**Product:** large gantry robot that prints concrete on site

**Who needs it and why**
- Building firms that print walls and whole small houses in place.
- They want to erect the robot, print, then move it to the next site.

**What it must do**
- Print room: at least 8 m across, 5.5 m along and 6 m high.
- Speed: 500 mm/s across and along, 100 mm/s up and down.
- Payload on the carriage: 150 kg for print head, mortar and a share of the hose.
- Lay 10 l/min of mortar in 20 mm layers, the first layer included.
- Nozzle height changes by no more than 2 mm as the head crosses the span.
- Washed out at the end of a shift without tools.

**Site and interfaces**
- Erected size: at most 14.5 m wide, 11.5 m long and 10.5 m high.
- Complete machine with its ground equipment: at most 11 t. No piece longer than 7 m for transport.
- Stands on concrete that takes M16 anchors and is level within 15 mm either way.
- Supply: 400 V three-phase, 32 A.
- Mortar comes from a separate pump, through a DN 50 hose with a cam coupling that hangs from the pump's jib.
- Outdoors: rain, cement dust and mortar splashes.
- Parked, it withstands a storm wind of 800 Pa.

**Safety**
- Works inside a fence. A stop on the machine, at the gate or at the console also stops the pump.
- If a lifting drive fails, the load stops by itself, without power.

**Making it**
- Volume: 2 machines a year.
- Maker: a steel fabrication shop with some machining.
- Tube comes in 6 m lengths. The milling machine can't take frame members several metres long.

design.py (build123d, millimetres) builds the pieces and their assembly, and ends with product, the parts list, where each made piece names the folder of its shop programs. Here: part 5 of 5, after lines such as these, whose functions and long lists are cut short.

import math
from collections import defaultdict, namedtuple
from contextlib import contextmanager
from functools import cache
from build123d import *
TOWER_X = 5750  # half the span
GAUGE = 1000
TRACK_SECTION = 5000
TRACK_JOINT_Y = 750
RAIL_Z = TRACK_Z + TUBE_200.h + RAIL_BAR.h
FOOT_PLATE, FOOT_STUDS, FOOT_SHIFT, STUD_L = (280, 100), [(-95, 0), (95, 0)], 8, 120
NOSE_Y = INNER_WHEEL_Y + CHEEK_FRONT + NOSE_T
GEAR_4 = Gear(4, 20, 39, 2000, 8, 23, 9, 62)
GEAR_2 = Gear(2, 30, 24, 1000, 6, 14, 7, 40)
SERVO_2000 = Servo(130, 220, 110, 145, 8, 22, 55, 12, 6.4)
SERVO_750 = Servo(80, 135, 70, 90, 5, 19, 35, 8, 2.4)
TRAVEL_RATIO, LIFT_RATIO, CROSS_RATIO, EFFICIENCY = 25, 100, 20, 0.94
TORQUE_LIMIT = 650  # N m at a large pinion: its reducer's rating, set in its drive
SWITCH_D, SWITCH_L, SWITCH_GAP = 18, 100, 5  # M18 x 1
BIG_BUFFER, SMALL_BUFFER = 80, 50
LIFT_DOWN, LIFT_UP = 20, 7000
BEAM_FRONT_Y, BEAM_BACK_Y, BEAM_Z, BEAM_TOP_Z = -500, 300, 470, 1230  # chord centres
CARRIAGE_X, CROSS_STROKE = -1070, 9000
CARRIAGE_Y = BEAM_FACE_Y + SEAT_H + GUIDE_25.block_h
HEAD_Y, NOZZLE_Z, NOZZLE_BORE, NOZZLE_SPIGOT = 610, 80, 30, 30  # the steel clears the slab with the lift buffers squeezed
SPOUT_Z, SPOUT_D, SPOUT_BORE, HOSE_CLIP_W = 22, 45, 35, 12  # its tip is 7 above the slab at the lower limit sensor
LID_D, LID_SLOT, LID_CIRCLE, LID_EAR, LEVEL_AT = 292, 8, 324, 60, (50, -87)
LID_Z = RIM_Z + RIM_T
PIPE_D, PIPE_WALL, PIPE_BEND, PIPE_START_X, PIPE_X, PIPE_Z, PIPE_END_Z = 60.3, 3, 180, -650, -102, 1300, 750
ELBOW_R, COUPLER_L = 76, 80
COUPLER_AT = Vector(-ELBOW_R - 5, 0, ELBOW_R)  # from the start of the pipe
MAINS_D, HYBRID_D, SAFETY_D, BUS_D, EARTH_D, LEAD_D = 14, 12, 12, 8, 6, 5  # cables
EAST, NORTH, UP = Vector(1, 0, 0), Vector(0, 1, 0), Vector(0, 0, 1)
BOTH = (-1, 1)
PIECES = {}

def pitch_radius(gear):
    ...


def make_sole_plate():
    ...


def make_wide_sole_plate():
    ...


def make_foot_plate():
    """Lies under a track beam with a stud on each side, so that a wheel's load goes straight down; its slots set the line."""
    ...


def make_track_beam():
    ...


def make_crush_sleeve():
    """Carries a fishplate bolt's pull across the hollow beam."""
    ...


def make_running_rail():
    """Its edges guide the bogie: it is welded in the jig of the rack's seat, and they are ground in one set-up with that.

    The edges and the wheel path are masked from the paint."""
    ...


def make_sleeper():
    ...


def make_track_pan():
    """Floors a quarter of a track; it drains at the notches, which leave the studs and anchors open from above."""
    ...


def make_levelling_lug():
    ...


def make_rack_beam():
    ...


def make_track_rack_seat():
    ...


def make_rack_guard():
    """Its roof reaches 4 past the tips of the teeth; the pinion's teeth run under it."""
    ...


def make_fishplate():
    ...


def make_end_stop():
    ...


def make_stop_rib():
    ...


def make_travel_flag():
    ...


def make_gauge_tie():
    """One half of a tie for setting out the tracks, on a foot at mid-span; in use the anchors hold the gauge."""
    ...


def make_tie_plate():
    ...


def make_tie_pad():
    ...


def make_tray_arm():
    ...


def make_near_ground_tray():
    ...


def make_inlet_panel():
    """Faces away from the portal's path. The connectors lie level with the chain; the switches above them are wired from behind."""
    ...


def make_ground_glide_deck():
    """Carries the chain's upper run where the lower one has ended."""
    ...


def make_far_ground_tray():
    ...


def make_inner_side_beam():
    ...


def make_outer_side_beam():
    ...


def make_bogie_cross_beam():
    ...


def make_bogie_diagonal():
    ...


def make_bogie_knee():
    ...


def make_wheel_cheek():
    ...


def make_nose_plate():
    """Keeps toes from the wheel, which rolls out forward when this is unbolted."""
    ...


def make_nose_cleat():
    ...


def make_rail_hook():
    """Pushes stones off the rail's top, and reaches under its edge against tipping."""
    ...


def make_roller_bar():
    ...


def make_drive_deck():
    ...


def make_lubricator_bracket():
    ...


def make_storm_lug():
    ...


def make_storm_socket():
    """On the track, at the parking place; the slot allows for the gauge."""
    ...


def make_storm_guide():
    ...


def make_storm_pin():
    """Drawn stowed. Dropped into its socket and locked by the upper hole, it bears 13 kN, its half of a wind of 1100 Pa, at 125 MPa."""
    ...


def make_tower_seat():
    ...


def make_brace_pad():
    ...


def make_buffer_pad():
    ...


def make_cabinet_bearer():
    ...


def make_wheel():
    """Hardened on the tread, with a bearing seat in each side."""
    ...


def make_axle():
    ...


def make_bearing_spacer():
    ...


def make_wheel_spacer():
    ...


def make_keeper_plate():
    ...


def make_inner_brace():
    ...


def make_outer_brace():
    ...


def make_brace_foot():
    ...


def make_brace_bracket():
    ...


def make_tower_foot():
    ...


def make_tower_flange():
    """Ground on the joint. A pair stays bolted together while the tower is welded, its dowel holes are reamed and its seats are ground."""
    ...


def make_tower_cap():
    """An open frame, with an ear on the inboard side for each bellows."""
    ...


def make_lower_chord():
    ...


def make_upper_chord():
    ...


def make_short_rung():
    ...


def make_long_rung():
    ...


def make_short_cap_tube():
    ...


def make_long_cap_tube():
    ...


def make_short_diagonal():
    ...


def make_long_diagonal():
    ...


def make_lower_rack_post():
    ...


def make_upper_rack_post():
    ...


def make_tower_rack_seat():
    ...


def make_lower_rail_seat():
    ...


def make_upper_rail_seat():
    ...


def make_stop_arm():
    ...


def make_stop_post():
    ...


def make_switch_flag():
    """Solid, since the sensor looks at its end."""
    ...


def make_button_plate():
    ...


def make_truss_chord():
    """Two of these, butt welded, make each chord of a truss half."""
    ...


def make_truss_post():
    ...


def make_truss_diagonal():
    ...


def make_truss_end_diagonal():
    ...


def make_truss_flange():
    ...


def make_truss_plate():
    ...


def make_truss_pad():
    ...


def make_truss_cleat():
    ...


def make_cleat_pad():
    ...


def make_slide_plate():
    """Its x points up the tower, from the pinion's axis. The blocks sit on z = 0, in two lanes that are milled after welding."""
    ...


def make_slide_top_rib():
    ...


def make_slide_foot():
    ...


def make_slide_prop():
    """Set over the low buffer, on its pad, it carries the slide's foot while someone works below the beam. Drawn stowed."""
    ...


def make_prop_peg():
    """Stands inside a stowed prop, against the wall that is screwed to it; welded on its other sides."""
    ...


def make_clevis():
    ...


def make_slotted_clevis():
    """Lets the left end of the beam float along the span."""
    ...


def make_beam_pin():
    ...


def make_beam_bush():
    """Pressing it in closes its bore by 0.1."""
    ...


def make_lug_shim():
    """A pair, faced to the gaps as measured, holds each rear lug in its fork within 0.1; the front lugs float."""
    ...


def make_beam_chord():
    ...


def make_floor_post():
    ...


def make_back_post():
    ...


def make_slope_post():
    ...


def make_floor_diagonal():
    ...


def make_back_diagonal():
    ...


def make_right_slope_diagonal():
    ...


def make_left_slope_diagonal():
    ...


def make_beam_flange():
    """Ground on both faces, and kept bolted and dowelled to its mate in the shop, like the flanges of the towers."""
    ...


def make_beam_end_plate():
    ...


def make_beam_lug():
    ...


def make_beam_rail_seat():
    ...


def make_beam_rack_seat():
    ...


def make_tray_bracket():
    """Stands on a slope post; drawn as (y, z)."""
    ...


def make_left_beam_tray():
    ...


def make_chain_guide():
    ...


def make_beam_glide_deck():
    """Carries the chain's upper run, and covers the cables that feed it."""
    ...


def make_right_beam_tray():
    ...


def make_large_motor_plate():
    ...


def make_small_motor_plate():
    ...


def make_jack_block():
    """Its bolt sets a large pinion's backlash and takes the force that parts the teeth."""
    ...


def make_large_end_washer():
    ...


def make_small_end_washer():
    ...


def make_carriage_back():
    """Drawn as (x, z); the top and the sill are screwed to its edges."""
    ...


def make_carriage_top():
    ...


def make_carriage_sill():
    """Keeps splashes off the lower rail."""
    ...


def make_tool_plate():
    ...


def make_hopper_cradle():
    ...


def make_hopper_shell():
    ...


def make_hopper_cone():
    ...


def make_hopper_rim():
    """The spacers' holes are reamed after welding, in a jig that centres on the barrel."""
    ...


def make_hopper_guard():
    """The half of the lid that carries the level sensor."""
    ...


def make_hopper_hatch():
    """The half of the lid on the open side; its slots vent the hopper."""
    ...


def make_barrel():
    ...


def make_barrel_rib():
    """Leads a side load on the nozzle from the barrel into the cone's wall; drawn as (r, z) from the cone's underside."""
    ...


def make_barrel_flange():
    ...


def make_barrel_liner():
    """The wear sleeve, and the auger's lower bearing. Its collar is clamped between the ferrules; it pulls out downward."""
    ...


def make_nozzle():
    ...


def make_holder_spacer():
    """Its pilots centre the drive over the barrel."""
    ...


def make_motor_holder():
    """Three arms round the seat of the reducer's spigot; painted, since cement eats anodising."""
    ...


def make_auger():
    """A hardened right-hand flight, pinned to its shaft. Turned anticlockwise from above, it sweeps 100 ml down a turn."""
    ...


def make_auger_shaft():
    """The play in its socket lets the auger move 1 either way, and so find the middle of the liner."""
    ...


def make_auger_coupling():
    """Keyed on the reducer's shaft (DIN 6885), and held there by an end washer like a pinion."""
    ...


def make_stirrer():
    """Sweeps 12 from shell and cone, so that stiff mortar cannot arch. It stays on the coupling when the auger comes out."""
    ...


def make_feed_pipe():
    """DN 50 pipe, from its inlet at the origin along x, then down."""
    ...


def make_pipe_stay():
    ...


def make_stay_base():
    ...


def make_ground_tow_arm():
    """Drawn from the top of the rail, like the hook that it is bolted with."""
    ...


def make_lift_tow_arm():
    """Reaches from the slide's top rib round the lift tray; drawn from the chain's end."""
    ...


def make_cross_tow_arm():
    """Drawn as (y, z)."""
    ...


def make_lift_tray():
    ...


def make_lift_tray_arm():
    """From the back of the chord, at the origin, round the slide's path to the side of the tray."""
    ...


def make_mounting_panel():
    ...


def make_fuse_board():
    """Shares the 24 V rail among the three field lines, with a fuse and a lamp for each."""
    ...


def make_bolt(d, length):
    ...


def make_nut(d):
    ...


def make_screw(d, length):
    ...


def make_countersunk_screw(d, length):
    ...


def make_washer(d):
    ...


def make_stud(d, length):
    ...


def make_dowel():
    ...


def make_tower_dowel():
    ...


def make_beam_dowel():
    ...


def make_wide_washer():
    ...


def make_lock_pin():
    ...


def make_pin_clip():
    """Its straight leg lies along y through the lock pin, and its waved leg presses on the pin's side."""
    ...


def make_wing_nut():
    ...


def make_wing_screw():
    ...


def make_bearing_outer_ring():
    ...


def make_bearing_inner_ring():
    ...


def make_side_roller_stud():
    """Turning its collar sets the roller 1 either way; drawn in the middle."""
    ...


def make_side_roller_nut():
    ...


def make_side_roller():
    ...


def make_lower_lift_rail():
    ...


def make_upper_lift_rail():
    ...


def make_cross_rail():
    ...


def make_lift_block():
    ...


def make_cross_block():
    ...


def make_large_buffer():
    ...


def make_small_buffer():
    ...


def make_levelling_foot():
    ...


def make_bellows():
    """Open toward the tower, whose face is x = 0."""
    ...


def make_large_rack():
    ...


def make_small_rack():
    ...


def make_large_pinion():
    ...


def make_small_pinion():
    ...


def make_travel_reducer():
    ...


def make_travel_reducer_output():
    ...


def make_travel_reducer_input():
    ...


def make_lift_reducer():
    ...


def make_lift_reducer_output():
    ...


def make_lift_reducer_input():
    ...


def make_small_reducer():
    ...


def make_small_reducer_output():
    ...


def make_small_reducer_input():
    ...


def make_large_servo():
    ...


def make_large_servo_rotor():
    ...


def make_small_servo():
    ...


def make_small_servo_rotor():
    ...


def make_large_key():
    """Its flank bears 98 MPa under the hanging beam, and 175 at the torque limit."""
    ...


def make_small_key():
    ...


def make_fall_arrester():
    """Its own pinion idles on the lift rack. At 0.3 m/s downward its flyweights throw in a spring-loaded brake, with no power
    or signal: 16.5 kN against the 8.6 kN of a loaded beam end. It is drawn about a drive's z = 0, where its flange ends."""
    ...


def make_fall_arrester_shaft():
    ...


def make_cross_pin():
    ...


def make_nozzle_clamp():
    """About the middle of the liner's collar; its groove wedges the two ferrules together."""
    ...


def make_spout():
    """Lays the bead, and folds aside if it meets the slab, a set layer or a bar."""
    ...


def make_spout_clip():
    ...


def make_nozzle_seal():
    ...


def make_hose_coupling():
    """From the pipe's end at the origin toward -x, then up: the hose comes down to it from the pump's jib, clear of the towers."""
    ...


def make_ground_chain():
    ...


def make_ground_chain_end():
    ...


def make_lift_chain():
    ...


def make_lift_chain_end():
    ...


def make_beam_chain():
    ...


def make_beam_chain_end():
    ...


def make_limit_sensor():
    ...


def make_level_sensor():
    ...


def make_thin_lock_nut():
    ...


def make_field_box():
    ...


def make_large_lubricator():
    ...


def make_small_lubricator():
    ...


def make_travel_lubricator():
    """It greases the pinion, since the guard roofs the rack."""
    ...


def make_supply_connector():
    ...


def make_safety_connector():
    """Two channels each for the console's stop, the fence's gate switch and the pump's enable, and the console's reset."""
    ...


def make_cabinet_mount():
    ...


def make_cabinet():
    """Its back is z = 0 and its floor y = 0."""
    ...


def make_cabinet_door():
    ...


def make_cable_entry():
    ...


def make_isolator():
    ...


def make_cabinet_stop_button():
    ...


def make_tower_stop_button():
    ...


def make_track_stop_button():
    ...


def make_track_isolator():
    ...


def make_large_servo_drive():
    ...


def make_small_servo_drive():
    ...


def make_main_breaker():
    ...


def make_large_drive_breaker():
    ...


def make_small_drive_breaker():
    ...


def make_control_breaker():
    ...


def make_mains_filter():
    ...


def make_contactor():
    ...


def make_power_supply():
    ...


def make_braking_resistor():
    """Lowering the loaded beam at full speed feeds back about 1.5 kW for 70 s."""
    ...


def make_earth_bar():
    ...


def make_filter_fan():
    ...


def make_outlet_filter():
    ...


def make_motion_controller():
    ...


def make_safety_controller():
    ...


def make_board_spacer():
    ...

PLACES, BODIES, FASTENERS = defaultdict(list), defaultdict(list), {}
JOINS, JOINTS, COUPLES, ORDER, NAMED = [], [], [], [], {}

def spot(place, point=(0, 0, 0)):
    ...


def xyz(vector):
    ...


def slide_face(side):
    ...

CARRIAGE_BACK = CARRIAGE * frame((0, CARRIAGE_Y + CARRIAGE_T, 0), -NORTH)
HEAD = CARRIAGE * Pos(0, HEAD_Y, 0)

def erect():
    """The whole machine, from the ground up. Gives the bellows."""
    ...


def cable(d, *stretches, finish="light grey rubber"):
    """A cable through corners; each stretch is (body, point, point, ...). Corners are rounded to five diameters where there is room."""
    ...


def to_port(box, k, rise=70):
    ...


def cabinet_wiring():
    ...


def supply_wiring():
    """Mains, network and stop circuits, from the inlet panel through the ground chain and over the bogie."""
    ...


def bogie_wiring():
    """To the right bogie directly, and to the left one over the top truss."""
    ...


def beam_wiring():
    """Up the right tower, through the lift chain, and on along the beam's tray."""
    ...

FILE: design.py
def sensor_wiring():
    detours = {"slide": [[], [(-130, -130, 120), (-130, 130, 120)]], "carriage": [[(200, 1030, -120)], []], "bogie": [[], []]}
    faces = {"left slide": slide_face(-1), "right slide": slide_face(1), "carriage": CARRIAGE_BACK}
    cables = []
    for name, body in (("left bogie", "portal"), ("right bogie", "portal"), ("left slide", "beam"), ("right slide", "beam"), ("carriage", "carriage")):
        for k, (sensor, detour) in enumerate(zip(NAMED[name + " sensors"], detours[name.split()[-1]])):
            ends = [spot(sensor, UP * (SWITCH_L + rise)) for rise in (0, 50)]
            cables.append(cable(LEAD_D, (body, *ends, *[spot(faces[name], point) for point in detour], *to_port(name, 2 * k, 50))))
    level = [spot(HEAD, Vector(*LEVEL_AT, LID_Z + SWITCH_L) + move) for move in ((0, 0, 0), (0, 0, 40), (210, 0, 40))]
    cables.append(cable(LEAD_D, ("carriage", *level, *to_port("carriage", 1, 70))))
    return cables


def wiring():
    return supply_wiring() + cabinet_wiring() + bogie_wiring() + beam_wiring() + sensor_wiring()


# ------------------------------------------------------------------ ratings
def rack_drive(joint, motor, count, servo, ratio, gear, speed, brake):
    """Thrust in N from the motors' rated torque; the drives limit the peak to twice that, or to the torque limit."""
    torque = servo.torque * ratio * EFFICIENCY
    rated, peak = (round(count * t * 1000 / pitch_radius(gear), -2) for t in (torque, min(2 * torque, TORQUE_LIMIT)))
    return {"joint": joint, "by": NAMED[motor], "rated": rated, "peak": peak, "speed": speed, "brake": brake}


if __name__ == "__main__":
    bellows = erect()

    def copies(piece, shape):
        return [place * shape for place in PLACES[piece]]

    assembly = Compound(children=[
        *copies("Sole plate", make_sole_plate()),  # Sole plate
        *copies("Wide sole plate", make_wide_sole_plate()),  # Wide sole plate
        *copies("Foot plate", make_foot_plate()),  # Foot plate
        *copies("Track beam", make_track_beam()),  # Track beam
        *copies("Crush sleeve", make_crush_sleeve()),  # Crush sleeve
        *copies("Running rail", make_running_rail()),  # Running rail
        *copies("Sleeper", make_sleeper()),  # Sleeper
        *copies("Track pan", make_track_pan()),  # Track pan
        *copies("Levelling lug", make_levelling_lug()),  # Levelling lug
        *copies("Rack beam", make_rack_beam()),  # Rack beam
        *copies("Track rack seat", make_track_rack_seat()),  # Track rack seat
        *copies("Rack guard", make_rack_guard()),  # Rack guard
        *copies("Fishplate", make_fishplate()),  # Fishplate
        *copies("End stop", make_end_stop()),  # End stop
        *copies("Stop rib", make_stop_rib()),  # Stop rib
        *copies("Travel flag", make_travel_flag()),  # Travel flag
        *copies("Gauge tie", make_gauge_tie()),  # Gauge tie
        *copies("Tie plate", make_tie_plate()),  # Tie plate
        *copies("Tie pad", make_tie_pad()),  # Tie pad
        *copies("Tray arm", make_tray_arm()),  # Tray arm
        *copies("Near ground tray", make_near_ground_tray()),  # Near ground tray
        *copies("Inlet panel", make_inlet_panel()),  # Inlet panel
        *copies("Ground glide deck", make_ground_glide_deck()),  # Ground glide deck
        *copies("Far ground tray", make_far_ground_tray()),  # Far ground tray
        *copies("Inner side beam", make_inner_side_beam()),  # Inner side beam
        *copies("Outer side beam", make_outer_side_beam()),  # Outer side beam
        *copies("Bogie cross beam", make_bogie_cross_beam()),  # Bogie cross beam
        *copies("Bogie diagonal", make_bogie_diagonal()),  # Bogie diagonal
        *copies("Bogie knee", make_bogie_knee()),  # Bogie knee
        *copies("Wheel cheek", make_wheel_cheek()),  # Wheel cheek
        *copies("Nose plate", make_nose_plate()),  # Nose plate
        *copies("Nose cleat", make_nose_cleat()),  # Nose cleat
        *copies("Rail hook", make_rail_hook()),  # Rail hook
        *copies("Roller bar", make_roller_bar()),  # Roller bar
        *copies("Drive deck", make_drive_deck()),  # Drive deck
        *copies("Lubricator bracket", make_lubricator_bracket()),  # Lubricator bracket
        *copies("Storm lug", make_storm_lug()),  # Storm lug
        *copies("Storm socket", make_storm_socket()),  # Storm socket
        *copies("Storm guide", make_storm_guide()),  # Storm guide
        *copies("Storm pin", make_storm_pin()),  # Storm pin
        *copies("Tower seat", make_tower_seat()),  # Tower seat
        *copies("Brace pad", make_brace_pad()),  # Brace pad
        *copies("Buffer pad", make_buffer_pad()),  # Buffer pad
        *copies("Cabinet bearer", make_cabinet_bearer()),  # Cabinet bearer
        *copies("Wheel", make_wheel()),  # Wheel
        *copies("Axle", make_axle()),  # Axle
        *copies("Bearing spacer", make_bearing_spacer()),  # Bearing spacer
        *copies("Wheel spacer", make_wheel_spacer()),  # Wheel spacer
        *copies("Keeper plate", make_keeper_plate()),  # Keeper plate
        *copies("Inner brace", make_inner_brace()),  # Inner brace
        *copies("Outer brace", make_outer_brace()),  # Outer brace
        *copies("Brace foot", make_brace_foot()),  # Brace foot
        *copies("Brace bracket", make_brace_bracket()),  # Brace bracket
        *copies("Tower foot", make_tower_foot()),  # Tower foot
        *copies("Tower flange", make_tower_flange()),  # Tower flange
        *copies("Tower cap", make_tower_cap()),  # Tower cap
        *copies("Lower chord", make_lower_chord()),  # Lower chord
        *copies("Upper chord", make_upper_chord()),  # Upper chord
        *copies("Short rung", make_short_rung()),  # Short rung
        *copies("Long rung", make_long_rung()),  # Long rung
        *copies("Short cap tube", make_short_cap_tube()),  # Short cap tube
        *copies("Long cap tube", make_long_cap_tube()),  # Long cap tube
        *copies("Short diagonal", make_short_diagonal()),  # Short diagonal
        *copies("Long diagonal", make_long_diagonal()),  # Long diagonal
        *copies("Lower rack post", make_lower_rack_post()),  # Lower rack post
        *copies("Upper rack post", make_upper_rack_post()),  # Upper rack post
        *copies("Tower rack seat", make_tower_rack_seat()),  # Tower rack seat
        *copies("Lower rail seat", make_lower_rail_seat()),  # Lower rail seat
        *copies("Upper rail seat", make_upper_rail_seat()),  # Upper rail seat
        *copies("Stop arm", make_stop_arm()),  # Stop arm
        *copies("Stop post", make_stop_post()),  # Stop post
        *copies("Switch flag", make_switch_flag()),  # Switch flag
        *copies("Button plate", make_button_plate()),  # Button plate
        *copies("Truss chord", make_truss_chord()),  # Truss chord
        *copies("Truss post", make_truss_post()),  # Truss post
        *copies("Truss diagonal", make_truss_diagonal()),  # Truss diagonal
        *copies("Truss end diagonal", make_truss_end_diagonal()),  # Truss end diagonal
        *copies("Truss flange", make_truss_flange()),  # Truss flange
        *copies("Truss plate", make_truss_plate()),  # Truss plate
        *copies("Truss pad", make_truss_pad()),  # Truss pad
        *copies("Truss cleat", make_truss_cleat()),  # Truss cleat
        *copies("Cleat pad", make_cleat_pad()),  # Cleat pad
        *copies("Slide plate", make_slide_plate()),  # Slide plate
        *copies("Slide top rib", make_slide_top_rib()),  # Slide top rib
        *copies("Slide foot", make_slide_foot()),  # Slide foot
        *copies("Slide prop", make_slide_prop()),  # Slide prop
        *copies("Prop peg", make_prop_peg()),  # Prop peg
        *copies("Clevis", make_clevis()),  # Clevis
        *copies("Slotted clevis", make_slotted_clevis()),  # Slotted clevis
        *copies("Beam pin", make_beam_pin()),  # Beam pin
        *copies("Beam bush", make_beam_bush()),  # Beam bush
        *copies("Lug shim", make_lug_shim()),  # Lug shim
        *copies("Beam chord", make_beam_chord()),  # Beam chord
        *copies("Floor post", make_floor_post()),  # Floor post
        *copies("Back post", make_back_post()),  # Back post
        *copies("Slope post", make_slope_post()),  # Slope post
        *copies("Floor diagonal", make_floor_diagonal()),  # Floor diagonal
        *copies("Back diagonal", make_back_diagonal()),  # Back diagonal
        *copies("Right slope diagonal", make_right_slope_diagonal()),  # Right slope diagonal
        *copies("Left slope diagonal", make_left_slope_diagonal()),  # Left slope diagonal
        *copies("Beam flange", make_beam_flange()),  # Beam flange
        *copies("Beam end plate", make_beam_end_plate()),  # Beam end plate
        *copies("Beam lug", make_beam_lug()),  # Beam lug
        *copies("Beam rail seat", make_beam_rail_seat()),  # Beam rail seat
        *copies("Beam rack seat", make_beam_rack_seat()),  # Beam rack seat
        *copies("Tray bracket", make_tray_bracket()),  # Tray bracket
        *copies("Left beam tray", make_left_beam_tray()),  # Left beam tray
        *copies("Chain guide", make_chain_guide()),  # Chain guide
        *copies("Beam glide deck", make_beam_glide_deck()),  # Beam glide deck
        *copies("Right beam tray", make_right_beam_tray()),  # Right beam tray
        *copies("Large motor plate", make_large_motor_plate()),  # Large motor plate
        *copies("Small motor plate", make_small_motor_plate()),  # Small motor plate
        *copies("Jack block", make_jack_block()),  # Jack block
        *copies("Large end washer", make_large_end_washer()),  # Large end washer
        *copies("Small end washer", make_small_end_washer()),  # Small end washer
        *copies("Carriage back", make_carriage_back()),  # Carriage back
        *copies("Carriage top", make_carriage_top()),  # Carriage top
        *copies("Carriage sill", make_carriage_sill()),  # Carriage sill
        *copies("Tool plate", make_tool_plate()),  # Tool plate
        *copies("Hopper cradle", make_hopper_cradle()),  # Hopper cradle
        *copies("Hopper shell", make_hopper_shell()),  # Hopper shell
        *copies("Hopper cone", make_hopper_cone()),  # Hopper cone
        *copies("Hopper rim", make_hopper_rim()),  # Hopper rim
        *copies("Hopper guard", make_hopper_guard()),  # Hopper guard
        *copies("Hopper hatch", make_hopper_hatch()),  # Hopper hatch
        *copies("Barrel", make_barrel()),  # Barrel
        *copies("Barrel rib", make_barrel_rib()),  # Barrel rib
        *copies("Barrel flange", make_barrel_flange()),  # Barrel flange
        *copies("Barrel liner", make_barrel_liner()),  # Barrel liner
        *copies("Nozzle", make_nozzle()),  # Nozzle
        *copies("Holder spacer", make_holder_spacer()),  # Holder spacer
        *copies("Motor holder", make_motor_holder()),  # Motor holder
        *copies("Auger", make_auger()),  # Auger
        *copies("Auger shaft", make_auger_shaft()),  # Auger shaft
        *copies("Auger coupling", make_auger_coupling()),  # Auger coupling
        *copies("Stirrer", make_stirrer()),  # Stirrer
        *copies("Feed pipe", make_feed_pipe()),  # Feed pipe
        *copies("Pipe stay", make_pipe_stay()),  # Pipe stay
        *copies("Stay base", make_stay_base()),  # Stay base
        *copies("Ground tow arm", make_ground_tow_arm()),  # Ground tow arm
        *copies("Lift tow arm", make_lift_tow_arm()),  # Lift tow arm
        *copies("Cross tow arm", make_cross_tow_arm()),  # Cross tow arm
        *copies("Lift tray", make_lift_tray()),  # Lift tray
        *copies("Lift tray arm", make_lift_tray_arm()),  # Lift tray arm
        *copies("Mounting panel", make_mounting_panel()),  # Mounting panel
        *copies("Fuse board", make_fuse_board()),  # Fuse board
        *copies("Dowel", make_dowel()),  # Dowel
        *copies("Tower dowel", make_tower_dowel()),  # Tower dowel
        *copies("Beam dowel", make_beam_dowel()),  # Beam dowel
        *copies("Wide washer", make_wide_washer()),  # Wide washer
        *copies("Lock pin", make_lock_pin()),  # Lock pin
        *copies("Pin clip", make_pin_clip()),  # Pin clip
        *copies("Wing nut", make_wing_nut()),  # Wing nut
        *copies("Wing screw", make_wing_screw()),  # Wing screw
        *copies("Bearing outer ring", make_bearing_outer_ring()),  # Bearing outer ring
        *copies("Bearing inner ring", make_bearing_inner_ring()),  # Bearing inner ring
        *copies("Side roller stud", make_side_roller_stud()),  # Side roller stud
        *copies("Side roller nut", make_side_roller_nut()),  # Side roller nut
        *copies("Side roller", make_side_roller()),  # Side roller
        *copies("Lower lift rail", make_lower_lift_rail()),  # Lower lift rail
        *copies("Upper lift rail", make_upper_lift_rail()),  # Upper lift rail
        *copies("Cross rail", make_cross_rail()),  # Cross rail
        *copies("Lift block", make_lift_block()),  # Lift block
        *copies("Cross block", make_cross_block()),  # Cross block
        *copies("Fall arrester", make_fall_arrester()),  # Fall arrester
        *copies("Fall arrester shaft", make_fall_arrester_shaft()),  # Fall arrester shaft
        *copies("Large buffer", make_large_buffer()),  # Large buffer
        *copies("Small buffer", make_small_buffer()),  # Small buffer
        *copies("Levelling foot", make_levelling_foot()),  # Levelling foot
        *copies("Bellows", make_bellows()),  # Bellows
        *copies("Large rack", make_large_rack()),  # Large rack
        *copies("Small rack", make_small_rack()),  # Small rack
        *copies("Large pinion", make_large_pinion()),  # Large pinion
        *copies("Small pinion", make_small_pinion()),  # Small pinion
        *copies("Travel reducer", make_travel_reducer()),  # Travel reducer
        *copies("Travel reducer output", make_travel_reducer_output()),  # Travel reducer output
        *copies("Travel reducer input", make_travel_reducer_input()),  # Travel reducer input
        *copies("Lift reducer", make_lift_reducer()),  # Lift reducer
        *copies("Lift reducer output", make_lift_reducer_output()),  # Lift reducer output
        *copies("Lift reducer input", make_lift_reducer_input()),  # Lift reducer input
        *copies("Small reducer", make_small_reducer()),  # Small reducer
        *copies("Small reducer output", make_small_reducer_output()),  # Small reducer output
        *copies("Small reducer input", make_small_reducer_input()),  # Small reducer input
        *copies("Large servo", make_large_servo()),  # Large servo
        *copies("Large servo rotor", make_large_servo_rotor()),  # Large servo rotor
        *copies("Small servo", make_small_servo()),  # Small servo
        *copies("Small servo rotor", make_small_servo_rotor()),  # Small servo rotor
        *copies("Large key", make_large_key()),  # Large key
        *copies("Small key", make_small_key()),  # Small key
        *copies("Cross pin", make_cross_pin()),  # Cross pin
        *copies("Nozzle clamp", make_nozzle_clamp()),  # Nozzle clamp
        *copies("Spout", make_spout()),  # Spout
        *copies("Spout clip", make_spout_clip()),  # Spout clip
        *copies("Nozzle seal", make_nozzle_seal()),  # Nozzle seal
        *copies("Hose coupling", make_hose_coupling()),  # Hose coupling
        *copies("Ground chain", make_ground_chain()),  # Ground chain
        *copies("Ground chain end", make_ground_chain_end()),  # Ground chain end
        *copies("Lift chain", make_lift_chain()),  # Lift chain
        *copies("Lift chain end", make_lift_chain_end()),  # Lift chain end
        *copies("Beam chain", make_beam_chain()),  # Beam chain
        *copies("Beam chain end", make_beam_chain_end()),  # Beam chain end
        *copies("Limit sensor", make_limit_sensor()),  # Limit sensor
        *copies("Level sensor", make_level_sensor()),  # Level sensor
        *copies("Thin lock nut", make_thin_lock_nut()),  # Thin lock nut
        *copies("Field box", make_field_box()),  # Field box
        *copies("Large lubricator", make_large_lubricator()),  # Large lubricator
        *copies("Small lubricator", make_small_lubricator()),  # Small lubricator
        *copies("Travel lubricator", make_travel_lubricator()),  # Travel lubricator
        *copies("Supply connector", make_supply_connector()),  # Supply connector
        *copies("Safety connector", make_safety_connector()),  # Safety connector
        *copies("Cabinet mount", make_cabinet_mount()),  # Cabinet mount
        *copies("Cabinet", make_cabinet()),  # Cabinet
        *copies("Cabinet door", make_cabinet_door()),  # Cabinet door
        *copies("Cable entry", make_cable_entry()),  # Cable entry
        *copies("Isolator", make_isolator()),  # Isolator
        *copies("Cabinet stop button", make_cabinet_stop_button()),  # Cabinet stop button
        *copies("Tower stop button", make_tower_stop_button()),  # Tower stop button
        *copies("Track stop button", make_track_stop_button()),  # Track stop button
        *copies("Track isolator", make_track_isolator()),  # Track isolator

        *copies("Large servo drive", make_large_servo_drive()),  # Large servo drive
        *copies("Small servo drive", make_small_servo_drive()),  # Small servo drive
        *copies("Main breaker", make_main_breaker()),  # Main breaker
        *copies("Large drive breaker", make_large_drive_breaker()),  # Large drive breaker
        *copies("Small drive breaker", make_small_drive_breaker()),  # Small drive breaker
        *copies("Control breaker", make_control_breaker()),  # Control breaker
        *copies("Mains filter", make_mains_filter()),  # Mains filter
        *copies("Contactor", make_contactor()),  # Contactor
        *copies("Power supply", make_power_supply()),  # Power supply
        *copies("Braking resistor", make_braking_resistor()),  # Braking resistor
        *copies("Earth bar", make_earth_bar()),  # Earth bar
        *copies("Filter fan", make_filter_fan()),  # Filter fan
        *copies("Outlet filter", make_outlet_filter()),  # Outlet filter
        *copies("Motion controller", make_motion_controller()),  # Motion controller
        *copies("Safety controller", make_safety_controller()),  # Safety controller
        *copies("Board spacer", make_board_spacer()),  # Board spacer
        *copies("Bolt M6x16", make_bolt(6, 16)),  # Bolt M6x16
        *copies("Bolt M8x12", make_bolt(8, 12)),  # Bolt M8x12
        *copies("Bolt M8x16", make_bolt(8, 16)),  # Bolt M8x16
        *copies("Bolt M8x20", make_bolt(8, 20)),  # Bolt M8x20
        *copies("Bolt M8x25", make_bolt(8, 25)),  # Bolt M8x25
        *copies("Bolt M8x35", make_bolt(8, 35)),  # Bolt M8x35
        *copies("Bolt M8x45", make_bolt(8, 45)),  # Bolt M8x45
        *copies("Bolt M12x25", make_bolt(12, 25)),  # Bolt M12x25
        *copies("Bolt M12x30", make_bolt(12, 30)),  # Bolt M12x30
        *copies("Bolt M16x30", make_bolt(16, 30)),  # Bolt M16x30
        *copies("Bolt M16x40", make_bolt(16, 40)),  # Bolt M16x40
        *copies("Bolt M16x45", make_bolt(16, 45)),  # Bolt M16x45
        *copies("Bolt M16x130", make_bolt(16, 130)),  # Bolt M16x130
        *copies("Bolt M20x55", make_bolt(20, 55)),  # Bolt M20x55
        *copies("Bolt M20x65", make_bolt(20, 65)),  # Bolt M20x65
        *copies("Bolt M24x50", make_bolt(24, 50)),  # Bolt M24x50
        *copies("Countersunk screw M8x20", make_countersunk_screw(8, 20)),  # Countersunk screw M8x20
        *copies("Countersunk screw M12x30", make_countersunk_screw(12, 30)),  # Countersunk screw M12x30
        *copies("Levelling stud", make_stud(20, STUD_L)),  # Levelling stud
        *copies("Nut M6", make_nut(6)),  # Nut M6
        *copies("Nut M8", make_nut(8)),  # Nut M8
        *copies("Nut M16", make_nut(16)),  # Nut M16
        *copies("Nut M20", make_nut(20)),  # Nut M20
        *copies("Screw M3x6", make_screw(3, 6)),  # Screw M3x6
        *copies("Screw M4x10", make_screw(4, 10)),  # Screw M4x10
        *copies("Screw M4x16", make_screw(4, 16)),  # Screw M4x16
        *copies("Screw M5x8", make_screw(5, 8)),  # Screw M5x8
        *copies("Screw M5x16", make_screw(5, 16)),  # Screw M5x16
        *copies("Screw M6x10", make_screw(6, 10)),  # Screw M6x10
        *copies("Screw M6x12", make_screw(6, 12)),  # Screw M6x12
        *copies("Screw M6x20", make_screw(6, 20)),  # Screw M6x20
        *copies("Screw M6x25", make_screw(6, 25)),  # Screw M6x25
        *copies("Screw M6x30", make_screw(6, 30)),  # Screw M6x30
        *copies("Screw M8x16", make_screw(8, 16)),  # Screw M8x16
        *copies("Screw M8x25", make_screw(8, 25)),  # Screw M8x25
        *copies("Screw M8x40", make_screw(8, 40)),  # Screw M8x40
        *copies("Screw M10x35", make_screw(10, 35)),  # Screw M10x35
        *copies("Screw M12x40", make_screw(12, 40)),  # Screw M12x40
        *copies("Washer M8", make_washer(8)),  # Washer M8
        *copies("Washer M12", make_washer(12)),  # Washer M12
        *copies("Washer M20", make_washer(20)),  # Washer M20
    ])

    travel = [TRACK_JOINT_Y + end * (TRACK_SECTION - BIG_BUFFER - NOSE_Y) for end in BOTH]
    lift = [-LIFT_DOWN, LIFT_UP]
    cross = [side * CROSS_STROKE / 2 - CARRIAGE_X for side in BOTH]
    nozzle, inlet = [CARRIAGE_X, HEAD_Y, SPOUT_Z], spot(HEAD, COUPLER_AT + (PIPE_START_X, 0, PIPE_Z + COUPLER_L))
    product = {
        "name": "Large truss gantry robot",
        "yearly": 2,
        "pieces": {**PIECES, **FASTENERS},
        "bodies": BODIES,
        "joins": JOINS,
        "joints": [
            {"name": "travel", "type": "slide", "on": "ground", "moves": "portal", "at": [GAUGE / 2 - TOWER_X, 0, RAIL_Z], "axis": [0, 1, 0], "range": travel},
            {"name": "lift", "type": "slide", "on": "portal", "moves": "beam", "at": xyz(slide_face(1).position), "axis": [0, 0, 1], "range": lift},
            {"name": "cross", "type": "slide", "on": "beam", "moves": "carriage", "at": [CARRIAGE_X, CARRIAGE_Y, BEAM_TOP_Z], "axis": [1, 0, 0], "range": cross},
            *JOINTS,
        ],
        "stops": [
            *[{"joint": "travel", "at": at, "between": NAMED[1, -1, end, "nose"] + NAMED[1, end, "track buffer"]} for end, at in zip(BOTH, travel)],
            {"joint": "lift", "at": lift[0], "between": NAMED[1, "foot"] + NAMED[1, "low buffer"]},
            {"joint": "lift", "at": lift[1], "between": NAMED[1, "rib"] + NAMED[1, "high buffer"]},
            *[{"joint": "cross", "at": at, "between": ["Carriage back-1", *NAMED[side, "cross buffer"]]} for side, at in zip(BOTH, cross)],
        ],
        "couples": COUPLES,
        # Travel and lift have a motor on each side, geared in the controller: "by" names the right one, the ratings count both
        "drives": [
            rack_drive("travel", "right travel pinion", 2, SERVO_2000, TRAVEL_RATIO, GEAR_4, 500, True),
            rack_drive("lift", "right lift pinion", 2, SERVO_2000, LIFT_RATIO, GEAR_4, 100, True),
            rack_drive("cross", "cross pinion", 1, SERVO_750, CROSS_RATIO, GEAR_2, 500, False),
            {"joint": "auger", "by": NAMED["auger"], "rated": 45, "peak": 90, "speed": 900},
        ],
        # The payload is the carriage's rating for head, mortar and hose; it hangs on the tool plate, not on the nozzle
        "tools": [{"on": "Nozzle-1", "at": nozzle, "payload_kg": 150}],
        "slings": [[name, "portal", "beam"] for name in bellows],
        # 400 V three-phase, 25 A, in 4 mm2: supply connector, track isolator, cabinet isolator, main breaker, filter, two contactors in series.
        #   Then in 2.5 mm2, each pair of drives on one DC link: 16 A breakers for travel and for lift (12 A each), 10 A for cross and auger (5.2 A).
        #   Ahead of the contactors, a 6 A breaker feeds both power supplies.
        #   The travel's and the lift's DC links are tied in 4 mm2, so that the lift's chopper and the resistor on the cabinet's roof brake both.
        # 24 V for the controls, 10 A, in 1.5 mm2, loaded with 5.7 A: the drives' logic 3.6, both controllers and the contactors' coils 1.1,
        #   the fan 0.25, and by the fuse board (3 x 1.1 A, which trip at 2.2) the field boxes and sensors 0.75.
        # 24 V for the brakes, 10 A, in 1.5 mm2, loaded with 4 x 0.9 A: from the second supply through both contactors to the large drives' brake inputs.
        # Travel and lift servos, with brakes and encoders: one large drive (18 A peak) and one hybrid cable of 1.5 mm2 each.
        # Cross and auger servos, with encoders: one small drive (8 A peak) and one hybrid cable each.
        # Ten limit sensors and the hopper's level sensor: ports of the five field boxes, on three lines of bus and 24 V.
        # The safety controller reads, on two channels each: the stop buttons on cabinet, left tower and track, the fall arresters' trip switches,
        #   and by the safety connector the console's stop and the fence's gate. On any of them it opens the pump's enable and asks for a ramp down.
        #   After 0.5 s, whatever the motion controller does, it cuts all six drives' torque and drops the contactors: the brakes lose their supply and set.
        # The lattice and the lift racks are open: the robot works inside the site's fence, which leaves the inlet panel's front outside.
        # The pump, with its jib and hose, and the console are separate machines; they get the hopper's level over the network.
        # Earth: from the bar to door, bogie, beam and carriage; bolted flanges meet on bare metal. The site gives a type B RCD and earths the tracks.
        "cables": wiring(),
        "order": ORDER,
        "show": [
            {"move": {"cross": -2800, "travel": -1800}, "seconds": 1},
            {"move": {"cross": 4900, "auger": 1440}, "seconds": 1.4, "steady": True},
            {"move": {"travel": 2400, "auger": 2160}, "seconds": 1, "steady": True},
            {"move": {"cross": -2800, "auger": 3600}, "seconds": 1.4, "steady": True},
            {"move": {"travel": -1800, "auger": 4320}, "seconds": 1, "steady": True},
            {"move": {"lift": 6000, "cross": 1070, "travel": 0}, "seconds": 1.5},
            {"move": {"lift": 0, "cross": 0}, "seconds": 1.2},
        ],
        "carries": [{"on": ["Tool plate-1"], "newtons": 1500}],
        "stands": False,
        # The sole plates are anchored; the two feet of the ties only stand on the ground
        "mounted": [name for name in BODIES["ground"] if "sole plate" in name.lower() or name.startswith("Levelling foot")],
        "spec": {
            "grams": 9_900_000,
            "volts": 400,
            "watts": 9500,
            # The hopper is vented; only barrel and nozzle see the auger's pressure, about 2 bar
            "flows": [{"of": "mortar", "bar": 0, "in": xyz(inlet - UP * 10), "out": xyz(Vector(nozzle) + UP * 3), "bore": 16}],
        },
    }
